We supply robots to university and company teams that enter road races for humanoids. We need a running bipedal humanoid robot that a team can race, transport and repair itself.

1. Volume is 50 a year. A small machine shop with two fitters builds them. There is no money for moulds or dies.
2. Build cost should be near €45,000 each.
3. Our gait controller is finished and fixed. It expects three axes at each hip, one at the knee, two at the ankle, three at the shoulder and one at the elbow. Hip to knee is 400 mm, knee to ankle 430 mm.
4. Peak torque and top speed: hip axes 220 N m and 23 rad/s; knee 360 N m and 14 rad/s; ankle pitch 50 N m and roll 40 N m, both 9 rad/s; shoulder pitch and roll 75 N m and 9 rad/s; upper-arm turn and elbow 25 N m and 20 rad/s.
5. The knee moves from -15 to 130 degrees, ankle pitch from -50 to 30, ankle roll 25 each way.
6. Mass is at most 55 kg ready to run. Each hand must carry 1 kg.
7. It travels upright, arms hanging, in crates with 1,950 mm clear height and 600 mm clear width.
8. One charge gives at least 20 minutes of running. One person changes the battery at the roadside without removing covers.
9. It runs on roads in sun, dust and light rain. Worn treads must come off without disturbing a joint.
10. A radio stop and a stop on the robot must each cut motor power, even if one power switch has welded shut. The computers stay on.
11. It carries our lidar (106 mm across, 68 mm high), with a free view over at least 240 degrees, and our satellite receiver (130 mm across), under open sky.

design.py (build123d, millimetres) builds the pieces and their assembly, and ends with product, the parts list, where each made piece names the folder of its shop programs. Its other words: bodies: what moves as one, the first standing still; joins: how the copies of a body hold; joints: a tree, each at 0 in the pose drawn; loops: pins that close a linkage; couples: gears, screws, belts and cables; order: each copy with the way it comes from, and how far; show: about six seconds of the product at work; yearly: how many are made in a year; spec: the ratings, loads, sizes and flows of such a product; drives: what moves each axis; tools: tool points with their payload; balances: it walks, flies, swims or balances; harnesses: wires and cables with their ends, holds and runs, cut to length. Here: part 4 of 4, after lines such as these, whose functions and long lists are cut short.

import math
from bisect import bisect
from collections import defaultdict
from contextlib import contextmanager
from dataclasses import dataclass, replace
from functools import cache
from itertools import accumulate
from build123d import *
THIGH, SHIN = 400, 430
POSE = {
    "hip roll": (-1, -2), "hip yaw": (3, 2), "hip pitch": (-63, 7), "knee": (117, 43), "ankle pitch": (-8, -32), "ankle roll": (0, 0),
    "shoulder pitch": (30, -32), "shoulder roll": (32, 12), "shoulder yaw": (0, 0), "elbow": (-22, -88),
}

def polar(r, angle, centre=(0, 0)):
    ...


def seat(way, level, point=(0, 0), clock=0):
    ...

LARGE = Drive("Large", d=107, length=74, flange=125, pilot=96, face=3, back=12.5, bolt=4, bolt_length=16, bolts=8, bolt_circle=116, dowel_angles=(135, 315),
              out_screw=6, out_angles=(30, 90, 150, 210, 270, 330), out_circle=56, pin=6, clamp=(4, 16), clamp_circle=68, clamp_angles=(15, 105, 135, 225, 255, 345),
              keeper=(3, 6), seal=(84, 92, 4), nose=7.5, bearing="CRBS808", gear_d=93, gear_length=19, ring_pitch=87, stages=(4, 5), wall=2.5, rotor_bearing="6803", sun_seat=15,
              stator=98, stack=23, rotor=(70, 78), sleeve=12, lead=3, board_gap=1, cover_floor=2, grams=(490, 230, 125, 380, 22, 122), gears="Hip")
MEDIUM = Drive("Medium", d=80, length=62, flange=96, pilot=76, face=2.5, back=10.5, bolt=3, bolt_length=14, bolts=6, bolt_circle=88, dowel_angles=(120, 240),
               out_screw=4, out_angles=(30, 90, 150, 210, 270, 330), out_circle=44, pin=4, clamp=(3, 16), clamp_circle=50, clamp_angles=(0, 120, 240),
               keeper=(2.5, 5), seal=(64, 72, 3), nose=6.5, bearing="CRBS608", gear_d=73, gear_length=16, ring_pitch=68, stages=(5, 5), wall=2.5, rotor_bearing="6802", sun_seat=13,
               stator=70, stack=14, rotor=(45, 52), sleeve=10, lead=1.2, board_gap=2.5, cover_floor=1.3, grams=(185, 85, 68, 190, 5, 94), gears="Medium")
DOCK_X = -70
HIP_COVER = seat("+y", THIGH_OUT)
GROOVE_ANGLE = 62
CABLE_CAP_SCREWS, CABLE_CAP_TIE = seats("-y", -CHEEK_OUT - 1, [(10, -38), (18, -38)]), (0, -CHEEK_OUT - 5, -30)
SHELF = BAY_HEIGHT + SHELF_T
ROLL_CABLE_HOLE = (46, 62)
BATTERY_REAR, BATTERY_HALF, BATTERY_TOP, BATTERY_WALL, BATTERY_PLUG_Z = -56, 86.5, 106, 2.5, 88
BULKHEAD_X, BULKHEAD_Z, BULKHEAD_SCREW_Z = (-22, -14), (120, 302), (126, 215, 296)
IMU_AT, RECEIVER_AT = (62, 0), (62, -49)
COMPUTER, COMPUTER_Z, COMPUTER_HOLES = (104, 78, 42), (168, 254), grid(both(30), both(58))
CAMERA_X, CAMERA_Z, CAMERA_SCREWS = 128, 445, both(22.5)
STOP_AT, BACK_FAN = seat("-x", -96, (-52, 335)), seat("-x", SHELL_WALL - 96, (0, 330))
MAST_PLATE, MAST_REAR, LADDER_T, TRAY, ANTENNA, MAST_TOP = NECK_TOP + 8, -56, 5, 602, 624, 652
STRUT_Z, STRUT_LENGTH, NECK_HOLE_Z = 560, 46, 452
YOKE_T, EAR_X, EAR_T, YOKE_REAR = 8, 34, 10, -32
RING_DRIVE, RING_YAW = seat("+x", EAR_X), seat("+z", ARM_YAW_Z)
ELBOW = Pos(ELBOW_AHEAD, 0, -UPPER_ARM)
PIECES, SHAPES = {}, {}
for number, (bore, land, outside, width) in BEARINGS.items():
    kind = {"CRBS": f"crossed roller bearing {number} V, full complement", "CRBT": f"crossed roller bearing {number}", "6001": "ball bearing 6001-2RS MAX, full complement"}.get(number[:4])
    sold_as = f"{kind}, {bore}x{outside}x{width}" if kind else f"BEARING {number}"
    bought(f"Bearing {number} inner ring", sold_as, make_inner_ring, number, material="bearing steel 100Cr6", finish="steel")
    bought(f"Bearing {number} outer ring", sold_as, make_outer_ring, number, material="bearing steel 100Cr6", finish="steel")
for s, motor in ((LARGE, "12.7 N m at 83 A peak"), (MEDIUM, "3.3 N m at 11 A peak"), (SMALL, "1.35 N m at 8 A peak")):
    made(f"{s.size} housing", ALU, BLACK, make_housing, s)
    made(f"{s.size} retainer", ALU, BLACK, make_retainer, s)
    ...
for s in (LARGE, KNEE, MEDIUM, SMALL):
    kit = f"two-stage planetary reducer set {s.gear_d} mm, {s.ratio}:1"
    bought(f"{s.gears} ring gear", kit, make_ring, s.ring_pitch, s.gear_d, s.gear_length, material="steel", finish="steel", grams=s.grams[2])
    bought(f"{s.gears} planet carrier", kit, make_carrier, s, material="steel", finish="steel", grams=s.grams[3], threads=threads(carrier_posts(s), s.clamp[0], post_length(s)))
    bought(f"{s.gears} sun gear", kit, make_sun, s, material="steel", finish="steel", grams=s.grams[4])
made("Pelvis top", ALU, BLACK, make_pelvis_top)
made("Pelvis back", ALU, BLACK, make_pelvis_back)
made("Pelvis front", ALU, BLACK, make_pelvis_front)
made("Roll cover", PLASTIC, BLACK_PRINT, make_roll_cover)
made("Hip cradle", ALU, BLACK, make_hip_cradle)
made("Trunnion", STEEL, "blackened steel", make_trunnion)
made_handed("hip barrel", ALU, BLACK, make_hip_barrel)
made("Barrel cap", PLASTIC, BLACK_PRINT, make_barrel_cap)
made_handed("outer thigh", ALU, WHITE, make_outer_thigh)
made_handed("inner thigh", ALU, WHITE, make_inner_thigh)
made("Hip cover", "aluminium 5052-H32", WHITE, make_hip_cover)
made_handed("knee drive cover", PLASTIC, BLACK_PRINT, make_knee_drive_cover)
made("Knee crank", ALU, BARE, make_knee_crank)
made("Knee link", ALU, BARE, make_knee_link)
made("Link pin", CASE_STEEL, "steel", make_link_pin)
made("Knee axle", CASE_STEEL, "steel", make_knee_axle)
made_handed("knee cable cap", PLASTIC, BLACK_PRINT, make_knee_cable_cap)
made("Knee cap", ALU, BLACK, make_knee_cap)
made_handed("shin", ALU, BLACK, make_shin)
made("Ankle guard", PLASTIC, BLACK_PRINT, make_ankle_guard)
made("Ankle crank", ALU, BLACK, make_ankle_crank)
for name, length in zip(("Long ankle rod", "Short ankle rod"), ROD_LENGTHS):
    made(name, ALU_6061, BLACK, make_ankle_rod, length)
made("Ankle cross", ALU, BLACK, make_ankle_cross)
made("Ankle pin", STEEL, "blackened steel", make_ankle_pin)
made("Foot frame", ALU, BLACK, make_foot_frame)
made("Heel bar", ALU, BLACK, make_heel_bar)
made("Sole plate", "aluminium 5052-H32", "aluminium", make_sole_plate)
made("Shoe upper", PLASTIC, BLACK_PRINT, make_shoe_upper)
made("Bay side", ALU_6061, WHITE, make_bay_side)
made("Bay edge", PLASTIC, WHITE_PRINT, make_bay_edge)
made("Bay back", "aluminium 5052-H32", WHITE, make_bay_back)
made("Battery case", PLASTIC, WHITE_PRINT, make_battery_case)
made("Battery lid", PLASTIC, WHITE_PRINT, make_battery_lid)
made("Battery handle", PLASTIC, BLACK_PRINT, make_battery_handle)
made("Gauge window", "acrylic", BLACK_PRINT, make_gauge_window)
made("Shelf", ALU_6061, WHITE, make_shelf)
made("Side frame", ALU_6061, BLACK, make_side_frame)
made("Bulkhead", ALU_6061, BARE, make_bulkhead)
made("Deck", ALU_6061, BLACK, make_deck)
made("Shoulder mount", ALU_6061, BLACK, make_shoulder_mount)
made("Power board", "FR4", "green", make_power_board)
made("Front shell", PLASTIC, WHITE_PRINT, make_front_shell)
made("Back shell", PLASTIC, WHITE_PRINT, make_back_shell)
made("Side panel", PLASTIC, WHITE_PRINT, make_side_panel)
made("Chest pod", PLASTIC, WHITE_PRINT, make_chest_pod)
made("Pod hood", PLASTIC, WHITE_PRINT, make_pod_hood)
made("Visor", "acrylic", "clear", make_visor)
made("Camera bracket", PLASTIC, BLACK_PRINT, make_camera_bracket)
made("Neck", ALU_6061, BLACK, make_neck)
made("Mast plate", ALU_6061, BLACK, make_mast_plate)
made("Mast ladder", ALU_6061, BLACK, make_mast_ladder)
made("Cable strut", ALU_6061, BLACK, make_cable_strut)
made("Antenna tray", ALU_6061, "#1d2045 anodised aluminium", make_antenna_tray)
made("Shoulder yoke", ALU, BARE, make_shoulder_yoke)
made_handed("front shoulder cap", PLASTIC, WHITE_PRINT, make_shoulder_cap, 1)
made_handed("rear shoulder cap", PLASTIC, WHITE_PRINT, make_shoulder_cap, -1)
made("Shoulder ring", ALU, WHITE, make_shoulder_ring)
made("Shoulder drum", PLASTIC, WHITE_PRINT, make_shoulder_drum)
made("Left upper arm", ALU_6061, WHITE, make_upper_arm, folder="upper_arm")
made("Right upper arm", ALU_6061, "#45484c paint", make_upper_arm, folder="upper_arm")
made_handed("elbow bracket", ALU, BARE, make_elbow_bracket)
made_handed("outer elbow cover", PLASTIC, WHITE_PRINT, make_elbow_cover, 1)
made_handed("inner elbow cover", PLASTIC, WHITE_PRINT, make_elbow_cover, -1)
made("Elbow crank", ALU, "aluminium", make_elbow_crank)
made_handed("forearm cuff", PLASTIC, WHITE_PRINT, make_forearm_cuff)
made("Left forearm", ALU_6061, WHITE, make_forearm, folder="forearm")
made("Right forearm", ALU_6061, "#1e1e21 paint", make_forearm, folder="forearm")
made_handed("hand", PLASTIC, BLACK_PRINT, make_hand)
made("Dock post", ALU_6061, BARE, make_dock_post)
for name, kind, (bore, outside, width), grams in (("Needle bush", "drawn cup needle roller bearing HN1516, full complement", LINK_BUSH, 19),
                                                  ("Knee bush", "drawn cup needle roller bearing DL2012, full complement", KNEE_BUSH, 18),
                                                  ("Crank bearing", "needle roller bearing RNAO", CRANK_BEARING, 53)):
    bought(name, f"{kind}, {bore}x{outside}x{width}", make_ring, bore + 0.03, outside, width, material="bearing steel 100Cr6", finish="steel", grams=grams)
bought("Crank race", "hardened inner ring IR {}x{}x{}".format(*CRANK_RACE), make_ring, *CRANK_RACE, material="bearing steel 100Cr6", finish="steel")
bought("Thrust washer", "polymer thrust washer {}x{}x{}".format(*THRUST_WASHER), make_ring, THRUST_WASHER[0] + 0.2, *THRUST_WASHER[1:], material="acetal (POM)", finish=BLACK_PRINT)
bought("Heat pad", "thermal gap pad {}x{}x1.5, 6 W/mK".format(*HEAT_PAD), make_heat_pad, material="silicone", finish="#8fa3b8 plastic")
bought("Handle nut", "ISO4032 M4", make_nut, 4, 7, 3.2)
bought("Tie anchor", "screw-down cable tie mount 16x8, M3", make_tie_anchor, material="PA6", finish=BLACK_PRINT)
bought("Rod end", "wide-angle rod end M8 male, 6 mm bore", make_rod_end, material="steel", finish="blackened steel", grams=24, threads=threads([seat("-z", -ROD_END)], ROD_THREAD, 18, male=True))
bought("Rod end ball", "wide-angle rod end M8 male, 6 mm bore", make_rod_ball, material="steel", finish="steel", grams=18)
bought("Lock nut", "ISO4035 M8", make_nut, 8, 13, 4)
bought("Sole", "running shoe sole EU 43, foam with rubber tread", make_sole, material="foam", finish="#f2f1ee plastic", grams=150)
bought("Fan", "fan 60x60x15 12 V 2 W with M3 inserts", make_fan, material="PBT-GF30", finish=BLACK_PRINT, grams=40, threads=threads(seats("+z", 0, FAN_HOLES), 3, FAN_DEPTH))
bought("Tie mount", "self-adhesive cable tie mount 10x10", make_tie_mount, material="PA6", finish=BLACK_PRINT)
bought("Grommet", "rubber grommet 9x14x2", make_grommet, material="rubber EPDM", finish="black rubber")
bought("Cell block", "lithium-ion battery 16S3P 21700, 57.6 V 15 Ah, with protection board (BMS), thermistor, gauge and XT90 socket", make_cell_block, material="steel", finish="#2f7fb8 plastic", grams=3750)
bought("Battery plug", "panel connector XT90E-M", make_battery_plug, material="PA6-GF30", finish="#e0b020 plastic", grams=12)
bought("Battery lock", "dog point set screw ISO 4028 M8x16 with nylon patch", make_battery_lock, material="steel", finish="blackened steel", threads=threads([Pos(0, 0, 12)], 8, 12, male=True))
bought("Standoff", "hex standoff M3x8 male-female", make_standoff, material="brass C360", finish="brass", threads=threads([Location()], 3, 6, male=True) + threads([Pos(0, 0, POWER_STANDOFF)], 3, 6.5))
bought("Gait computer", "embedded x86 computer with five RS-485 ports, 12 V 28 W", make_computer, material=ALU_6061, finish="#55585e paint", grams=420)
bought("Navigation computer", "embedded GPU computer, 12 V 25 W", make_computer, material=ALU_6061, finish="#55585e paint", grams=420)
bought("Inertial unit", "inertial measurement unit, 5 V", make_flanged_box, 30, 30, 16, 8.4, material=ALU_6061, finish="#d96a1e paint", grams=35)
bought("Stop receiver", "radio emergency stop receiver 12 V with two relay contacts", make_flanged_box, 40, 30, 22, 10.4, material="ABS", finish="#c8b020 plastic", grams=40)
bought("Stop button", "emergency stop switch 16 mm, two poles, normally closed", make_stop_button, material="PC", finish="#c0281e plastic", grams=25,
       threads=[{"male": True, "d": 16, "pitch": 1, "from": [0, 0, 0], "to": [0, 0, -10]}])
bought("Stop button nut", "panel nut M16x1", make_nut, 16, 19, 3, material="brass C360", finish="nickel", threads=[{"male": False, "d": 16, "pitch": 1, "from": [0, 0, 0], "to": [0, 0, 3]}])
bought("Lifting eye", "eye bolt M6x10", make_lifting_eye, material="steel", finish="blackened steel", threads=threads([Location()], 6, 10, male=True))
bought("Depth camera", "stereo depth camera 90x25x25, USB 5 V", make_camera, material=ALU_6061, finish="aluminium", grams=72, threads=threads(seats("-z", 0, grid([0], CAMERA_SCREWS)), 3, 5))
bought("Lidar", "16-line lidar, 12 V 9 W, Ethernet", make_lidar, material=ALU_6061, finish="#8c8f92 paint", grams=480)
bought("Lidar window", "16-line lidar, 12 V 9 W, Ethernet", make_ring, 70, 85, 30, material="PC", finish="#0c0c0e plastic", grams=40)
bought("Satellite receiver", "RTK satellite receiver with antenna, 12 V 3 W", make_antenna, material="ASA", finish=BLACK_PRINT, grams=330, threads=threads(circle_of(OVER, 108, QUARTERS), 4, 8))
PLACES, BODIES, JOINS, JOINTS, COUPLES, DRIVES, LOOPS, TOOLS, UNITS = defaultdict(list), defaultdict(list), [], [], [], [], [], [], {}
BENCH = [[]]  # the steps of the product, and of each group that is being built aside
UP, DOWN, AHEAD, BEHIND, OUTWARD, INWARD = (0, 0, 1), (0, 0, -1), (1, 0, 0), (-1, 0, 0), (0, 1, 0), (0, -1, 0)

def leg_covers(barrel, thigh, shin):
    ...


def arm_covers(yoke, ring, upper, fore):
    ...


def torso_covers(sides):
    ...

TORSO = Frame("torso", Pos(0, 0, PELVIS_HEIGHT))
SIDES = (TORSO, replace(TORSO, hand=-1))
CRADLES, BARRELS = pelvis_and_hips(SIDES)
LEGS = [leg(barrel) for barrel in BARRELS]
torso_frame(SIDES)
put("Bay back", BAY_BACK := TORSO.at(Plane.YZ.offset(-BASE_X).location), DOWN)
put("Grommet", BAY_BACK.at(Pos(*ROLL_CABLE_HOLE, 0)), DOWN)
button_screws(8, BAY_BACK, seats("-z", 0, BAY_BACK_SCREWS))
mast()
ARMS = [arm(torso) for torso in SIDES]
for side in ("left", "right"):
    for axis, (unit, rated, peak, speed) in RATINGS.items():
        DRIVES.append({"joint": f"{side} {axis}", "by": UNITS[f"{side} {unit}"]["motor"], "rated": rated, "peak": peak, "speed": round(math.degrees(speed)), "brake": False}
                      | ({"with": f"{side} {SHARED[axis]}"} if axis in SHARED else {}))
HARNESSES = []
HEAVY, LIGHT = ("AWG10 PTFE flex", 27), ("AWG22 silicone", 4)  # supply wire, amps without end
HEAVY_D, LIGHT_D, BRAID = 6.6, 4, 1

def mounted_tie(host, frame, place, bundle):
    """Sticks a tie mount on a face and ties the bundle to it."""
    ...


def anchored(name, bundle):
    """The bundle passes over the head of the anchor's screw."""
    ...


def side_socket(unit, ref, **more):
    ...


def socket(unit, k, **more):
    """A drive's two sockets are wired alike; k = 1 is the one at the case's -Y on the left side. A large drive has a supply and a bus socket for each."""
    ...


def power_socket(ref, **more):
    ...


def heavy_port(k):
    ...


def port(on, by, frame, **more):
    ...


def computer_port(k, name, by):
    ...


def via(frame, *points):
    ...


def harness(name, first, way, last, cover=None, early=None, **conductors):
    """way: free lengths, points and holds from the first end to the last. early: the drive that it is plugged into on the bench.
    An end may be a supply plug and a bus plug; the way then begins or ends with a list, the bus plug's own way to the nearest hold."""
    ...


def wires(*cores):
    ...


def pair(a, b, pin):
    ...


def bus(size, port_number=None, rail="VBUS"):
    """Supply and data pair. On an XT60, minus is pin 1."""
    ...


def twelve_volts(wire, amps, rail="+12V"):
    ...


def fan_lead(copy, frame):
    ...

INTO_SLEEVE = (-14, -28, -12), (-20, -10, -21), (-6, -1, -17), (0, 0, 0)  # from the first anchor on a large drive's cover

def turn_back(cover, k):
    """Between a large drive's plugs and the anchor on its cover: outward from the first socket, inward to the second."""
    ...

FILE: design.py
def leg_wiring(torso, cradle, barrel, thigh, shin):
    side, hand, k = torso.side, torso.side.title(), 1 + (torso.hand < 0)
    yaw, pitch, knee, upper, lower = (f"{side} {unit}" for unit in ("hip yaw", "hip pitch", "knee crank", "upper ankle crank", "lower ankle crank"))
    outer, drive = f"{hand} outer thigh-1", UNITS[knee]["case"]
    top, rear = (UNITS[unit]["case"].at(Pos(0, 0, -LARGE.length)) for unit in (yaw, pitch))
    harness(f"{side} leg feed", heavy_port(k), [
        [135, *via(torso, (-58, 48, 146), (-80, 74, 98))], 138, *via(torso, (-74, 50, 148), (-76, 62, 110), (-81, 78, 84)), anchored(f"{side} bay", HEAVY_D + BRAID),
        165, *via(torso, (-74, 76, 24), (-60, 68, -10), (-38, 60, -38)), anchored(f"{yaw} 2", HEAVY_D + BRAID), *turn_back(top, 2)], socket(yaw, 2), "braid", **bus(HEAVY, k))
    harness(f"{side} hip yaw to pitch", socket(yaw, 1), [
        *turn_back(top, 1), anchored(f"{yaw} 1", HEAVY_D), 270, *via(top, *INTO_SLEEVE), *via(barrel, (0, 0, 66), (-22, 0, 26)),
        anchored(f"{pitch} 2", HEAVY_D), *turn_back(rear, 2)], socket(pitch, 2, fitted_in_place=True), **bus(HEAVY))
    harness(f"{side} hip pitch to knee", socket(pitch, 1), [
        *turn_back(rear, 1), anchored(f"{pitch} 1", HEAVY_D), 245, *via(rear, *INTO_SLEEVE), *via(thigh, (0, 20, 0), (-8, 38, -14)), anchored(f"{side} hip", HEAVY_D),
        112, *via(drive, (72, -12, -28), (71, -13, -60)), [132, *via(drive, (70, -19, -28), (62, -25, -64))]], socket(knee, 1, fitted_in_place=True), **bus(HEAVY))
    harness(f"{side} hip fan", fan_lead(f"Fan-{k}", thigh.at(HIP_COVER)), [175, *via(thigh, (-26, 48, -56), (-44, 48, -84)), *via(drive, (77, 2, -42), (66, 24, -66))],
            socket(knee, 2)[1], wires=wires(*twelve_volts("AWG26", 0.2)))
    groove = [(x, y, z) for r, y in ((64, 26), (46, 33.2), (34, 33.2), (12, 36)) for x, z in [polar(r, GROOVE_ANGLE, (0, -THIGH))]]
    x, z = polar(-1, GROOVE_ANGLE)
    harness(f"{side} knee to ankle", side_socket(knee, "J3"), [
        110, *via(drive, (64, 8, -60), (*polar(59, 25), -28)), {"by": "tape", "on": UNITS[knee]["housing"], "at": drive.point(*polar(56, 70), -23), "along": drive.way(*polar(1, 160), 0)},
        172, *via(drive, (*polar(57, 100), -23)), *via(thigh, (-12, 46, -209), (-4, 30, -232)), anchored(f"{side} thigh", LIGHT_D + BRAID), 84, *via(thigh, (32, 15, -326), *groove[:2]), {"tie": outer, "at": thigh.point(*groove[2]), "along": thigh.way(x, 0, z)},
        124, *via(thigh, groove[3], (0, 22, -THIGH), (0, -22, -THIGH)), *via(shin, (0, -36, -11)), {"tie": f"{hand} knee cable cap-1", "at": shin.point(*CABLE_CAP_TIE), "along": shin.way(*DOWN)},
        66, *via(shin, (1, -39, -48), (-4, -46, -62), (-14, -46, -70))], socket(upper, 2, fitted_in_place=True), "braid", **bus(LIGHT, rail="BRANCH>VBUS"))
    harness(f"{side} ankle link", socket(upper, 1), [
        112, *via(shin, (-6, -44, -85), (30, -32, -84)), anchored(f"{side} shin", LIGHT_D + BRAID),
        112, *via(shin, (30, 32, -147), (-6, 44, -146))], socket(lower, 1), "braid", **bus(LIGHT))


def arm_wiring(torso, yoke, ring, upper, fore):
    side, k = torso.side, 1 + (torso.hand < 0)
    pitch, roll, yaw, elbow = (f"{side} {unit}" for unit in ("shoulder pitch", "shoulder roll", "shoulder yaw", "elbow"))
    drive = UNITS[pitch]["case"]
    harness(f"{side} arm feed", power_socket(f"J{k + 4}"), [
        65, *via(torso, (-56, 42, 268)), mounted_tie("Bulkhead-1", torso, seat("-x", BULKHEAD_X[0], (36, 295)), LIGHT_D), 55, *via(drive, (24, 10, -88))], socket(pitch, 2), **bus(LIGHT, k + 3))
    harness(f"{side} shoulder pitch to roll", socket(pitch, 1), [
        220, *via(drive, (17, -10, -90), (6, -4, -102), (-3, 0, -88), (0, 0, -62), (0, 0, -4)), *via(yoke, (16, 0, -57), (40, 0, -57)),
        mounted_tie(f"Shoulder yoke-{k}", yoke, seat("+x", EAR_X + EAR_T, (0, -36)), LIGHT_D),
        165, *via(yoke, (51, 0, -10)), *via(ring, (34, 0, 0), (-28, 0, 0), (-46, 0, -2), (-53, 4, 8))], socket(roll, 1, fitted_in_place=True), **bus(LIGHT))
    harness(f"{side} shoulder roll to yaw", socket(roll, 2), [
        60, *via(ring, (-50, -12, 4)), mounted_tie(UNITS[roll]["cover"], ring, RING_DRIVE * seat("-z", -MEDIUM.length, (-24, 0)), LIGHT_D),
        244, *via(ring, (-26, 0, -44), (-8, 0, -44), (0, 0, -56)), *via(upper, (0, 0, -114), (-6, 0, -154), (6, -4, -170), (19, -7, -152))], socket(yaw, 1, fitted_in_place=True), early=yaw, **bus(LIGHT))
    harness(f"{side} shoulder yaw to elbow", socket(yaw, 2), [
        210, *via(upper, (14, 10, -160), (0, -23, -186)), *via(upper.at(ELBOW), (-13, -22, 66), (-13, -28, 36), (-8, -38, 0))], socket(elbow, 2), early=yaw, **bus(LIGHT))


def torso_wiring():
    harness("battery lead", port("Battery plug-1", "solder", TORSO.at(seat("+z", BATTERY_PLUG_Z + 5, (DOCK_X - 1, 0), -90)), pitch=11), [115, *via(TORSO, (-81, -28, 150), (-74, -14, 120))], power_socket("J1"),
            wires=wires(("GND", "AWG8 silicone black", 40), ("BATT", "AWG8 silicone red", 40)))
    y, z = ROLL_CABLE_HOLE
    harness("hip roll feed", heavy_port(3), [
        [62, *via(TORSO, (-56, 24, 146))], 62, *via(TORSO, (-72, 24, 150)), {"at": TORSO.point(-68, 38, 112), "along": list(DOWN)},
        168, *via(TORSO, (-70, 44, 76), (-89, y, z), (-105, 34, 42), (-100, 4, 6)), anchored("hip roll", HEAVY_D + BRAID),
        95, *via(TORSO, (-112, 0, -42), (-150, 4, -32)), [105, *via(TORSO, (-112, 2, -50), (-148, 10, -56))]], socket("left hip roll", 2, fitted_in_place=True), "braid", **bus(HEAVY, 3))
    harness("hip roll link", socket("left hip roll", 1), [
        [76, *via(TORSO, (-150, 44, -13))], 52, *via(TORSO, (-155, 24, -15)), {"at": TORSO.point(-142, 0, -15), "along": list(INWARD)},
        52, *via(TORSO, (-155, -24, -15)), [76, *via(TORSO, (-150, -44, -13))]], socket("right hip roll", 1), **bus(HEAVY))
    pairs = {"cables": [pair(f"A{k}", f"B{k}", 2 * k + 1) for k in range(1, 6)]}
    for k, (name, ref, plug, more) in enumerate((("gait computer lead", "J7", "Micro-Fit 2x6", pairs), ("navigation computer lead", "J8", "Micro-Fit 2x1", {}))):
        harness(name, power_socket(ref), [120, *via(TORSO, (-60, 66, COMPUTER_Z[k] + 12 - 24 * k), (-18, 69, COMPUTER_Z[k]))], computer_port(k, "supply", plug),
                wires=wires(*twelve_volts("AWG20", 3, ("+12V", "+12V2")[k])), **more)
    harness("lidar supply", port("Lidar-1", "lead", TORSO.at(seat("-z", MAST_PLATE, (-10, 12))), pitch=1.8), [265, *via(TORSO, (-16, 12, 420), (-36, 0, 330), (-52, -4, 275))], power_socket("J15"),
            "twisted", wires=wires(*twelve_volts("AWG22", 0.8, "LIDAR")))
    loops = [(net, "AWG24 silicone yellow", 0.25) for net in ("STOP1", "STOP2", "COIL1", "COIL2")]
    harness("radio stop lead", power_socket("J10"), [160, *via(TORSO, (-50, -64, 180), (-18, -69, COMPUTER_Z[0]), (48, -60, 164))],
            port("Stop receiver-1", "JST PH 4", TORSO.at(Pos(*RECEIVER_AT, SHELF + 22))), wires=wires(*twelve_volts("AWG24", 0.6, "AUX"), *loops[:2]))
    harness("stop button lead", port("Stop button-1", "solder", TORSO.at(STOP_AT * seat("-z", -30)), pitch=3.5), [125, *via(TORSO, (-42, -48, 318), (-60, -30, 290))], power_socket("J9"), wires=wires(*loops))
    harness("back fan", fan_lead("Fan-3", TORSO.at(BACK_FAN)), [120, *via(TORSO, (-80, 44, 296), (-66, 14, 274))], power_socket("J11"), wires=wires(*twelve_volts("AWG26", 0.2, "AUX")))
    serial = [[net, str(pin), str(pin), colour, 0.3] for pin, (net, colour) in enumerate((("SUPPLY", "red"), ("TX", "white"), ("RX", "green"), ("GND", "black")), 1)]
    for name, first, way, last, cable in (
        ("inertial unit lead", port("Inertial unit-1", "JST GH 4", TORSO.at(Pos(*IMU_AT, SHELF + 16))), [125, *via(TORSO, (66, -14, 176), (68, -40, 160))], computer_port(0, "serial", "JST GH 4"),
         {"kind": "4x0.08 cable", "d": 2.8, "cores": serial}),
        ("computer link", computer_port(0, "link", "RJ45"), [125, *via(TORSO, (82, 40, sum(COMPUTER_Z) / 2 + 20))], computer_port(1, "link", "RJ45"), {"kind": "Cat6", "d": 3.8}),
        ("lidar lead", port("Lidar-1", "lead", TORSO.at(seat("-z", MAST_PLATE))), [265, *via(TORSO, (6, -4, 420), (72, -34, 310))], computer_port(1, "lidar", "RJ45"), {"kind": "Cat6", "d": 4.5}),
        ("camera lead", port("Depth camera-1", "USB-C", TORSO.at(seat("-x", CAMERA_X, (-37, CAMERA_Z)))), [360, *via(TORSO, (42, 0, NECK_HOLE_Z), (22, 10, 420), (80, 10, 300), (76, -26, 260))],
         computer_port(1, "camera", "USB-C"), {"kind": "USB cable", "d": 3.5, "amps": 0.7}),
        ("satellite receiver lead", port("Satellite receiver-1", "lead", TORSO.at(seat("-x", -65, (0, ANTENNA + 12)))),
         [105, *via(TORSO, (-98, 0, 616)), {"tie": "Cable strut-1", "at": TORSO.point(MAST_REAR - STRUT_LENGTH, 5.7, STRUT_Z), "along": list(DOWN)},
          425, *via(TORSO, (-88, 0, 474), (-42, 0, NECK_HOLE_Z), (-14, -12, 420), (40, -10, 320), (56, -30, 244))], computer_port(1, "serial", "JST GH 4"), {"kind": "4x0.14 cable", "d": 3.6, "cores": serial}),
    ):
        harness(name, first, way, last, cables=[cable])


torso_wiring()
for torso, cradle, leg_links, arm_links in zip(SIDES, CRADLES, LEGS, ARMS):
    leg_wiring(torso, cradle, *leg_links)
    arm_wiring(torso, *arm_links)
for links in LEGS:
    leg_covers(*links)
torso_covers(SIDES)
for links in ARMS:
    arm_covers(*links)


def stride(lead, **angles):
    """A moment of the gait; each axis has its angle on the leading side and on the other."""
    order = ("left", "right")[::1 if lead == "left" else -1]
    return {f"{side} {axis.replace('_', ' ')}": angle - POSE[axis.replace("_", " ")][side == "right"] for axis, pair in angles.items() for side, angle in zip(order, pair)}


GAIT = [  # reaching for the ground, passing over the foot, driving the other knee up
    dict(hip_pitch=(-42, 20), knee=(28, 85), ankle_pitch=(0, 15), hip_roll=(-2, 3), hip_yaw=(3, -3), shoulder_pitch=(35, -42), shoulder_roll=(16, 14), shoulder_yaw=(0, -10), elbow=(-65, -95)),
    dict(hip_pitch=(-26, -22), knee=(48, 118), ankle_pitch=(-24, 5), hip_roll=(-4, 4), ankle_roll=(4, 0), hip_yaw=(0, 0), shoulder_pitch=(0, 0), shoulder_yaw=(0, 0), elbow=(-80, -80)),
    dict(hip_pitch=(4, -63), knee=(43, 112), ankle_pitch=(-30, -6), hip_roll=(1, -3), ankle_roll=(0, 0), hip_yaw=(-3, 3), shoulder_pitch=(-35, 28), shoulder_yaw=(-10, 0), elbow=(-92, -68)),
]
SHOW = [{"move": stride(lead, **moment), "seconds": 0.5} for lead in ("left", "right") * 2 for moment in GAIT]

def copies(piece):
    return [place * SHAPES[piece]() for place in PLACES[piece]]


if __name__ == "__main__":
    assembly = Compound(children=[
        *copies("Bearing 6801 inner ring"),  # Bearing 6801 inner ring
        *copies("Bearing 6801 outer ring"),  # Bearing 6801 outer ring
        *copies("Bearing 6802 inner ring"),  # Bearing 6802 inner ring
        *copies("Bearing 6802 outer ring"),  # Bearing 6802 outer ring
        *copies("Bearing 6803 inner ring"),  # Bearing 6803 inner ring
        *copies("Bearing 6803 outer ring"),  # Bearing 6803 outer ring
        *copies("Bearing 6904 inner ring"),  # Bearing 6904 inner ring
        *copies("Bearing 6904 outer ring"),  # Bearing 6904 outer ring
        *copies("Bearing 6001 inner ring"),  # Bearing 6001 inner ring
        *copies("Bearing 6001 outer ring"),  # Bearing 6001 outer ring
        *copies("Bearing CRBS808 inner ring"),  # Bearing CRBS808 inner ring
        *copies("Bearing CRBS808 outer ring"),  # Bearing CRBS808 outer ring
        *copies("Bearing CRBS608 inner ring"),  # Bearing CRBS608 inner ring
        *copies("Bearing CRBS608 outer ring"),  # Bearing CRBS608 outer ring
        *copies("Bearing CRBT405 inner ring"),  # Bearing CRBT405 inner ring
        *copies("Bearing CRBT405 outer ring"),  # Bearing CRBT405 outer ring
        *copies("Large housing"),  # Large housing
        *copies("Large retainer"),  # Large retainer
        *copies("Large output flange"),  # Large output flange
        *copies("Large bearing plate"),  # Large bearing plate
        *copies("Large rotor shaft"),  # Large rotor shaft
        *copies("Large sleeve"),  # Large sleeve
        *copies("Large drive cover"),  # Large drive cover
        *copies("Large driver board"),  # Large driver board
        *copies("Large stator"),  # Large stator
        *copies("Large rotor"),  # Large rotor
        *copies("Large lip seal"),  # Large lip seal
        *copies("Large output encoder magnet"),  # Large output encoder magnet
        *copies("Large rotor encoder magnet"),  # Large rotor encoder magnet
        *copies("Medium housing"),  # Medium housing
        *copies("Medium retainer"),  # Medium retainer
        *copies("Medium output flange"),  # Medium output flange
        *copies("Medium bearing plate"),  # Medium bearing plate
        *copies("Medium rotor shaft"),  # Medium rotor shaft
        *copies("Medium sleeve"),  # Medium sleeve
        *copies("Medium drive cover"),  # Medium drive cover
        *copies("Medium driver board"),  # Medium driver board
        *copies("Medium stator"),  # Medium stator
        *copies("Medium rotor"),  # Medium rotor
        *copies("Medium lip seal"),  # Medium lip seal
        *copies("Medium output encoder magnet"),  # Medium output encoder magnet
        *copies("Medium rotor encoder magnet"),  # Medium rotor encoder magnet
        *copies("Small housing"),  # Small housing
        *copies("Small retainer"),  # Small retainer
        *copies("Small output flange"),  # Small output flange
        *copies("Small bearing plate"),  # Small bearing plate
        *copies("Small rotor shaft"),  # Small rotor shaft
        *copies("Small sleeve"),  # Small sleeve
        *copies("Small drive cover"),  # Small drive cover
        *copies("Small driver board"),  # Small driver board
        *copies("Small stator"),  # Small stator
        *copies("Small rotor"),  # Small rotor
        *copies("Small lip seal"),  # Small lip seal
        *copies("Small output encoder magnet"),  # Small output encoder magnet
        *copies("Small rotor encoder magnet"),  # Small rotor encoder magnet
        *copies("Hip ring gear"),  # Hip ring gear
        *copies("Hip planet carrier"),  # Hip planet carrier
        *copies("Hip sun gear"),  # Hip sun gear
        *copies("Knee ring gear"),  # Knee ring gear
        *copies("Knee planet carrier"),  # Knee planet carrier
        *copies("Knee sun gear"),  # Knee sun gear
        *copies("Medium ring gear"),  # Medium ring gear
        *copies("Medium planet carrier"),  # Medium planet carrier
        *copies("Medium sun gear"),  # Medium sun gear
        *copies("Small ring gear"),  # Small ring gear
        *copies("Small planet carrier"),  # Small planet carrier
        *copies("Small sun gear"),  # Small sun gear
        *copies("Pelvis top"),  # Pelvis top
        *copies("Pelvis back"),  # Pelvis back
        *copies("Pelvis front"),  # Pelvis front
        *copies("Roll cover"),  # Roll cover
        *copies("Hip cradle"),  # Hip cradle
        *copies("Trunnion"),  # Trunnion
        *copies("Left hip barrel"),  # Left hip barrel
        *copies("Right hip barrel"),  # Right hip barrel
        *copies("Barrel cap"),  # Barrel cap
        *copies("Left outer thigh"),  # Left outer thigh
        *copies("Right outer thigh"),  # Right outer thigh
        *copies("Left inner thigh"),  # Left inner thigh
        *copies("Right inner thigh"),  # Right inner thigh
        *copies("Hip cover"),  # Hip cover
        *copies("Left knee drive cover"),  # Left knee drive cover
        *copies("Right knee drive cover"),  # Right knee drive cover
        *copies("Knee crank"),  # Knee crank
        *copies("Knee link"),  # Knee link
        *copies("Link pin"),  # Link pin
        *copies("Knee axle"),  # Knee axle
        *copies("Left knee cable cap"),  # Left knee cable cap
        *copies("Right knee cable cap"),  # Right knee cable cap
        *copies("Knee cap"),  # Knee cap
        *copies("Left shin"),  # Left shin
        *copies("Right shin"),  # Right shin
        *copies("Ankle guard"),  # Ankle guard
        *copies("Ankle crank"),  # Ankle crank
        *copies("Long ankle rod"),  # Long ankle rod
        *copies("Short ankle rod"),  # Short ankle rod
        *copies("Ankle cross"),  # Ankle cross
        *copies("Ankle pin"),  # Ankle pin
        *copies("Foot frame"),  # Foot frame
        *copies("Heel bar"),  # Heel bar
        *copies("Sole plate"),  # Sole plate
        *copies("Shoe upper"),  # Shoe upper
        *copies("Bay side"),  # Bay side
        *copies("Bay edge"),  # Bay edge
        *copies("Bay back"),  # Bay back
        *copies("Battery case"),  # Battery case
        *copies("Battery lid"),  # Battery lid
        *copies("Battery handle"),  # Battery handle
        *copies("Gauge window"),  # Gauge window
        *copies("Shelf"),  # Shelf
        *copies("Side frame"),  # Side frame
        *copies("Bulkhead"),  # Bulkhead
        *copies("Deck"),  # Deck
        *copies("Shoulder mount"),  # Shoulder mount
        *copies("Power board"),  # Power board
        *copies("Front shell"),  # Front shell
        *copies("Back shell"),  # Back shell
        *copies("Side panel"),  # Side panel
        *copies("Chest pod"),  # Chest pod
        *copies("Pod hood"),  # Pod hood
        *copies("Visor"),  # Visor
        *copies("Camera bracket"),  # Camera bracket
        *copies("Neck"),  # Neck
        *copies("Mast plate"),  # Mast plate
        *copies("Mast ladder"),  # Mast ladder
        *copies("Cable strut"),  # Cable strut
        *copies("Antenna tray"),  # Antenna tray
        *copies("Shoulder yoke"),  # Shoulder yoke
        *copies("Left front shoulder cap"),  # Left front shoulder cap
        *copies("Right front shoulder cap"),  # Right front shoulder cap
        *copies("Left rear shoulder cap"),  # Left rear shoulder cap
        *copies("Right rear shoulder cap"),  # Right rear shoulder cap
        *copies("Shoulder ring"),  # Shoulder ring
        *copies("Shoulder drum"),  # Shoulder drum
        *copies("Left upper arm"),  # Left upper arm
        *copies("Right upper arm"),  # Right upper arm
        *copies("Left elbow bracket"),  # Left elbow bracket
        *copies("Right elbow bracket"),  # Right elbow bracket
        *copies("Left outer elbow cover"),  # Left outer elbow cover
        *copies("Right outer elbow cover"),  # Right outer elbow cover
        *copies("Left inner elbow cover"),  # Left inner elbow cover
        *copies("Right inner elbow cover"),  # Right inner elbow cover
        *copies("Elbow crank"),  # Elbow crank
        *copies("Left forearm cuff"),  # Left forearm cuff
        *copies("Right forearm cuff"),  # Right forearm cuff
        *copies("Left forearm"),  # Left forearm
        *copies("Right forearm"),  # Right forearm
        *copies("Left hand"),  # Left hand
        *copies("Right hand"),  # Right hand
        *copies("Dock post"),  # Dock post
        *copies("Needle bush"),  # Needle bush
        *copies("Knee bush"),  # Knee bush
        *copies("Crank bearing"),  # Crank bearing
        *copies("Crank race"),  # Crank race
        *copies("Thrust washer"),  # Thrust washer
        *copies("Heat pad"),  # Heat pad
        *copies("Handle nut"),  # Handle nut
        *copies("Tie anchor"),  # Tie anchor
        *copies("Rod end"),  # Rod end
        *copies("Rod end ball"),  # Rod end ball
        *copies("Lock nut"),  # Lock nut
        *copies("Sole"),  # Sole
        *copies("Fan"),  # Fan
        *copies("Tie mount"),  # Tie mount
        *copies("Grommet"),  # Grommet
        *copies("Cell block"),  # Cell block
        *copies("Battery plug"),  # Battery plug
        *copies("Battery lock"),  # Battery lock
        *copies("Standoff"),  # Standoff
        *copies("Gait computer"),  # Gait computer
        *copies("Navigation computer"),  # Navigation computer
        *copies("Inertial unit"),  # Inertial unit
        *copies("Stop receiver"),  # Stop receiver
        *copies("Stop button"),  # Stop button
        *copies("Stop button nut"),  # Stop button nut
        *copies("Lifting eye"),  # Lifting eye
        *copies("Depth camera"),  # Depth camera
        *copies("Lidar"),  # Lidar
        *copies("Lidar window"),  # Lidar window
        *copies("Satellite receiver"),  # Satellite receiver
        *copies("Dowel 4x14"),  # Dowel 4x14
        *copies("Button screw M3x8"),  # Button screw M3x8
        *copies("Cap screw M4x16"),  # Cap screw M4x16
        *copies("Cap screw M3x6"),  # Cap screw M3x6
        *copies("Cap screw M2x8"),  # Cap screw M2x8
        *copies("Cap screw M6x30"),  # Cap screw M6x30
        *copies("Button screw M3x10"),  # Button screw M3x10
        *copies("Dowel 5x32"),  # Dowel 5x32
        *copies("Cap screw M4x14"),  # Cap screw M4x14
        *copies("Cap screw M3x10"),  # Cap screw M3x10
        *copies("Cap screw M5x12"),  # Cap screw M5x12
        *copies("Button screw M3x4"),  # Button screw M3x4
        *copies("Button screw M4x16"),  # Button screw M4x16
        *copies("Cap screw M6x25"),  # Cap screw M6x25
        *copies("Cap screw M6x20"),  # Cap screw M6x20
        *copies("Button screw M3x6"),  # Button screw M3x6
        *copies("Dowel 2.5x10"),  # Dowel 2.5x10
        *copies("Cap screw M2x4"),  # Cap screw M2x4
        *copies("Button screw M2.5x12"),  # Button screw M2.5x12
        *copies("Cap screw M4x10"),  # Cap screw M4x10
        *copies("Cap screw M4x50"),  # Cap screw M4x50
        *copies("Cap screw M3x20"),  # Cap screw M3x20
        *copies("Cap screw M4x12"),  # Cap screw M4x12
        *copies("Cap screw M3x8"),  # Cap screw M3x8
        *copies("Cap screw M3x14"),  # Cap screw M3x14
        *copies("Cap screw M4x20"),  # Cap screw M4x20
        *copies("Dowel 3x12"),  # Dowel 3x12
        *copies("Cap screw M3x16"),  # Cap screw M3x16
        *copies("Cap screw M2.5x5"),  # Cap screw M2.5x5
        *copies("Button screw M3x14"),  # Button screw M3x14
        *copies("Button screw M4x30"),  # Button screw M4x30
        *copies("Cap screw M2.5x8"),  # Cap screw M2.5x8
        *copies("Tapping screw 2.9x16"),  # Tapping screw 2.9x16
        *copies("Button screw M3x12"),  # Button screw M3x12
        *copies("Button screw M3x20"),  # Button screw M3x20
        *copies("Button screw M4x14"),  # Button screw M4x14
        *copies("Tapping screw 2.9x9.5"),  # Tapping screw 2.9x9.5
    ])

product = {
    "name": "Running humanoid robot",
    "yearly": 50,
    "pieces": PIECES,
    "bodies": dict(BODIES),
    "joins": JOINS,
    "joints": JOINTS,
    "loops": LOOPS,
    "couples": COUPLES,
    "drives": DRIVES,
    "tools": TOOLS,
    "balances": True,
    "harnesses": HARNESSES,
    "order": BENCH[0],
    "show": SHOW,
    "spec": {"grams": 55000, "volts": 57.6},
}
